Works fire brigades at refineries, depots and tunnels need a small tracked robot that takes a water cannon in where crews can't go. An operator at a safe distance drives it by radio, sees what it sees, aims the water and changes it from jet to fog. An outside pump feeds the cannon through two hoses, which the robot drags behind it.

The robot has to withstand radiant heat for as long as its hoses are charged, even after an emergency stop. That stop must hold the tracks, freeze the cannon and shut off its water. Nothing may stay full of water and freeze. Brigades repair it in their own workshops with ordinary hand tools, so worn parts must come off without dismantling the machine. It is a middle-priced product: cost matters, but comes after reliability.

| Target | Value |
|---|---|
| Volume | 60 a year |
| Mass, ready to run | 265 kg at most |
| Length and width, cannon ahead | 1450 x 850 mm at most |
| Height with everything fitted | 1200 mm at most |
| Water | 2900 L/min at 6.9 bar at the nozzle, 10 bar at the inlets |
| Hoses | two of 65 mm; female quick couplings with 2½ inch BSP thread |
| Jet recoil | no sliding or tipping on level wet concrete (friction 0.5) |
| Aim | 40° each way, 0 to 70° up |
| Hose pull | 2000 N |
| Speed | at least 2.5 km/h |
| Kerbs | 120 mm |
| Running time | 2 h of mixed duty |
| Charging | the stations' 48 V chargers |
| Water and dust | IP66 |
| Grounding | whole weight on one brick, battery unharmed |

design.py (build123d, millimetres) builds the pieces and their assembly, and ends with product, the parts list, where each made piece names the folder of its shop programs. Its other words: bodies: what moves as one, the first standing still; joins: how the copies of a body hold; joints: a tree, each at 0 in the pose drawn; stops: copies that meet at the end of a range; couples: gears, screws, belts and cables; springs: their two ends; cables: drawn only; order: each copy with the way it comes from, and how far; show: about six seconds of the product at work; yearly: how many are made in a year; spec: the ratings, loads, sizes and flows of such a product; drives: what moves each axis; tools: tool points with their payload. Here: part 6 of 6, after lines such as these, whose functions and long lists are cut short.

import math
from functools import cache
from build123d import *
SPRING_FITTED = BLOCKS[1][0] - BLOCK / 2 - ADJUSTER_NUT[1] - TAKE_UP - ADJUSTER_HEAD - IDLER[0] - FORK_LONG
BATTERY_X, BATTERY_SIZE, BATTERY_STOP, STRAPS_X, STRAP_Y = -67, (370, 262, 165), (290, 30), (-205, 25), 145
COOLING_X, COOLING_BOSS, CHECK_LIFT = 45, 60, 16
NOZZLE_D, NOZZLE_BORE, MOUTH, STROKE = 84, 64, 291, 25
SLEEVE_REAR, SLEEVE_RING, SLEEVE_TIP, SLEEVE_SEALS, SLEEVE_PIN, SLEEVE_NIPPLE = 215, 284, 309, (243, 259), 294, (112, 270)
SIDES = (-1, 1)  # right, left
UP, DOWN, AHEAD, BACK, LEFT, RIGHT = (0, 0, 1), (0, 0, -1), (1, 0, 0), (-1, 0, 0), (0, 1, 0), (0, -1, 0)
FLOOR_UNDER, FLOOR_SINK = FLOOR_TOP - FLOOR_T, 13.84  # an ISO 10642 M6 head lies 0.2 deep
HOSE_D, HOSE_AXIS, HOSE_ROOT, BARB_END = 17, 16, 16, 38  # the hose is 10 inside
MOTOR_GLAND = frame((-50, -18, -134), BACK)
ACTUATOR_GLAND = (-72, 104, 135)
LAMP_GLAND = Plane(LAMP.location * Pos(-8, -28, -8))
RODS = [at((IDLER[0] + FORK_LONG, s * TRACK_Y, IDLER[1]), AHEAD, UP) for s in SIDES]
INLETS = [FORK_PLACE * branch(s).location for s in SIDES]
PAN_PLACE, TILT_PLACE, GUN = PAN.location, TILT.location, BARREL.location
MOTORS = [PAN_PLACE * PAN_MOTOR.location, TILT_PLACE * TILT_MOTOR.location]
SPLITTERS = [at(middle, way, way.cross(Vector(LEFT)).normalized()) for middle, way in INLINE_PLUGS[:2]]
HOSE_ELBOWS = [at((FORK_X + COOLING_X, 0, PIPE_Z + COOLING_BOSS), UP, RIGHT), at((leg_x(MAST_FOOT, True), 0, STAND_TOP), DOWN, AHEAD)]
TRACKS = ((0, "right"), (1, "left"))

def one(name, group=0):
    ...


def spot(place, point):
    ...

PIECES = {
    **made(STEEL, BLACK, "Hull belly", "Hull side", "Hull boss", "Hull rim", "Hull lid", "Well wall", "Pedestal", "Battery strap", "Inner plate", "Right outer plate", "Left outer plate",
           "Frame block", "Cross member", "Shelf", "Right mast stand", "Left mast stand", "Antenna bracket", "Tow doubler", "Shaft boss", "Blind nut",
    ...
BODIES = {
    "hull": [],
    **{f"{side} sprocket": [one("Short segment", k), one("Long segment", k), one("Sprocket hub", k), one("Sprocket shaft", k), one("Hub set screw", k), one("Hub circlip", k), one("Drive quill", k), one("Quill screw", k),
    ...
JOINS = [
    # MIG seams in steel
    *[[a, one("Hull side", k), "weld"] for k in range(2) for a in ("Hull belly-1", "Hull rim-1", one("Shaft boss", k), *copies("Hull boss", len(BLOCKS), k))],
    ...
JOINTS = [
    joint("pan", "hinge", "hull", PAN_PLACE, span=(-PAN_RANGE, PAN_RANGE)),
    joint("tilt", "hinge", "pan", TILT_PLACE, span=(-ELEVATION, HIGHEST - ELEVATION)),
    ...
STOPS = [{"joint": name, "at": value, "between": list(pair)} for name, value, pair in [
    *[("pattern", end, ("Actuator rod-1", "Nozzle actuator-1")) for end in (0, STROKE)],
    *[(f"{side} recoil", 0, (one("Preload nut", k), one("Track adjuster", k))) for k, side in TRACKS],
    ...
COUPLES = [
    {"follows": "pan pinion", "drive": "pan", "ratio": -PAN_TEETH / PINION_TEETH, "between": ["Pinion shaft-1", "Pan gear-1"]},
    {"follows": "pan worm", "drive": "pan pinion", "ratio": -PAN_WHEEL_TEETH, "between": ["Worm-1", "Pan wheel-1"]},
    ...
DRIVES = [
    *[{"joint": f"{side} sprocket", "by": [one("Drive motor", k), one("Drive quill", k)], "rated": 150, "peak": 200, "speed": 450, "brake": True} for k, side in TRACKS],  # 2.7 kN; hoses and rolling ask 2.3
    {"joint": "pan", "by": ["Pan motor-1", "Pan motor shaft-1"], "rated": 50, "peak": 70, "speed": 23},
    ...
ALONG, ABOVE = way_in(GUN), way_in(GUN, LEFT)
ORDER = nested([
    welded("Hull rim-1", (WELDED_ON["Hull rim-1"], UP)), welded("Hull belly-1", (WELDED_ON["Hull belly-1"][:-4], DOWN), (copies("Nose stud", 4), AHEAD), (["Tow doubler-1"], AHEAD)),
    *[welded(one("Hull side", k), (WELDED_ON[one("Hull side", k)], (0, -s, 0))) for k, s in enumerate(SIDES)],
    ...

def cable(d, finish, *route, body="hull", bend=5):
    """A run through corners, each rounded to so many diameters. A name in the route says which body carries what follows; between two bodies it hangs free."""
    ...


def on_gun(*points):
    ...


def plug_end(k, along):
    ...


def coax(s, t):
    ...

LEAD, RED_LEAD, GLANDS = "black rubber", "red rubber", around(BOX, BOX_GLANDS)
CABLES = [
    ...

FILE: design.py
    cable(5, LEAD, spot(SPLITTERS[0], (12, 0, 10)), spot(SPLITTERS[0], (62, 0, 10)), (310, 162, 672), (232, 158, 672), *[spot(MOTORS[1] * MOTOR_GLAND.location, (0, 0, out)) for out in (19, 0)], body="pan"),
    cable(5, LEAD, plug_end(0, -27), plug_end(0, 48), (396, 176, 628), "tilt", plug_end(1, -52), plug_end(1, -27), body="pan"),  # 240 of it hang free, over a span of 170 at most
    cable(5, LEAD, plug_end(1, -27), plug_end(1, 46), *on_gun((*ACTUATOR_GLAND[:2], 50), ACTUATOR_GLAND), body="tilt"),
    cable(5, LEAD, spot(SPLITTERS[1], (12, 0, 10)), *on_gun((60, 50, 126), (60, -52, 140), (-48, -56, 134), (-128, 8, 96)), plug_end(2, 44), plug_end(2, -50), *[spot(GUN * LAMP_GLAND.location, (0, 0, z)) for z in (-22, 0)],
          body="tilt"),  # the lamp's feed runs under the barrel to its plug
    *[coax(s, t) for s in SIDES for t in SIDES],
    cable(HOSE_D, "blue rubber", spot(HOSE_ELBOWS[0], (HOSE_ROOT, 0, HOSE_AXIS)), spot(HOSE_ELBOWS[0], (90, 0, HOSE_AXIS)), (-250, -90, 399), spot(HOSE_ELBOWS[1], (125, 0, HOSE_AXIS)),
          spot(HOSE_ELBOWS[1], (HOSE_ROOT, 0, HOSE_AXIS))),  # cooling water
]

# The full jet would slide a level robot back. From the tilt encoder, the board's inclinometer and the pressure sensor, the controller throttles the main valve:
# 3.5 bar (960 N) at the nozzle when it is level, rising to the full 6.9 bar (1900 N) from 30 degrees up.
# Level, that tips with 440 N m against the 1010 of its weight about the rear road wheels; at any elevation it asks a grip of 0.44 at most, and wet concrete gives 0.5.
product = {
    "name": "Tracked firefighting robot",
    "yearly": 60,
    "pieces": PIECES,
    "bodies": BODIES,
    "joins": JOINS,
    "joints": JOINTS,
    "stops": STOPS,
    "couples": COUPLES,
    "springs": [{"copy": one("Recoil spring", k), "from": [f"{side} recoil", list(RODS[k].position)], "to": ["hull", list(spot(RODS[k], (0, 0, SPRING_FITTED)))]} for k, side in TRACKS],
    "drives": DRIVES,
    "tools": [{"on": "Pattern sleeve-1", "at": list(spot(GUN, (0, 0, SLEEVE_TIP))), "payload_kg": 1}],  # the water in the barrel
    "cables": CABLES,
    "order": ORDER,
    "show": [
        {"move": {"right sprocket": 360, "left sprocket": 360, "tilt": -25}, "seconds": 1.5},
        {"light": True, "move": {"main valve": 90, "right check valve": CHECK_LIFT, "left check valve": CHECK_LIFT, "pattern": STROKE, "tilt": 10}, "seconds": 1},
        {"move": {"pan": 40, "tilt": 35}, "seconds": 1.2},
        {"move": {"pan": -40, "tilt": -15, "main valve": 55, "pattern": 0}, "seconds": 1.8},
        {"move": {"pan": 0, "tilt": 0, "main valve": 0, "right check valve": 0, "left check valve": 0, "right sprocket": 180, "left sprocket": 540}, "seconds": 1.2},
    ],
    "spec": {
        "size": [1220, 730, None], "grams": 265000, "volts": 48, "run_hours": 2,
        "ip": 66,
        "flows": [{"of": "water", "bar": 10, "in": list(spot(INLETS[0], (0, 0, 50))), "out": list(spot(GUN, (31, 0, MOUTH - 3))),  # at the inlets, for 6.9 at the nozzle
                   "open": {"main valve": 90, "right check valve": CHECK_LIFT}, "shut": {"main valve": 0, "right check valve": CHECK_LIFT}, "bore": 6}],
        "loads": [{"on": "Nozzle body-1", "newtons": 1900, "way": list(-ALONG), "at": list(spot(GUN, (0, 0, MOUTH)))},  # the jet's reaction
                  {"on": "Tow eye-1", "newtons": 2000, "way": list(BACK)},  # two charged hoses dragged behind
                  {"on": "Floor plate-1", "newtons": 2900, "way": list(UP), "at": [BATTERY_X, 0, FLOOR_UNDER]}],  # bellied on a brick
    },
}
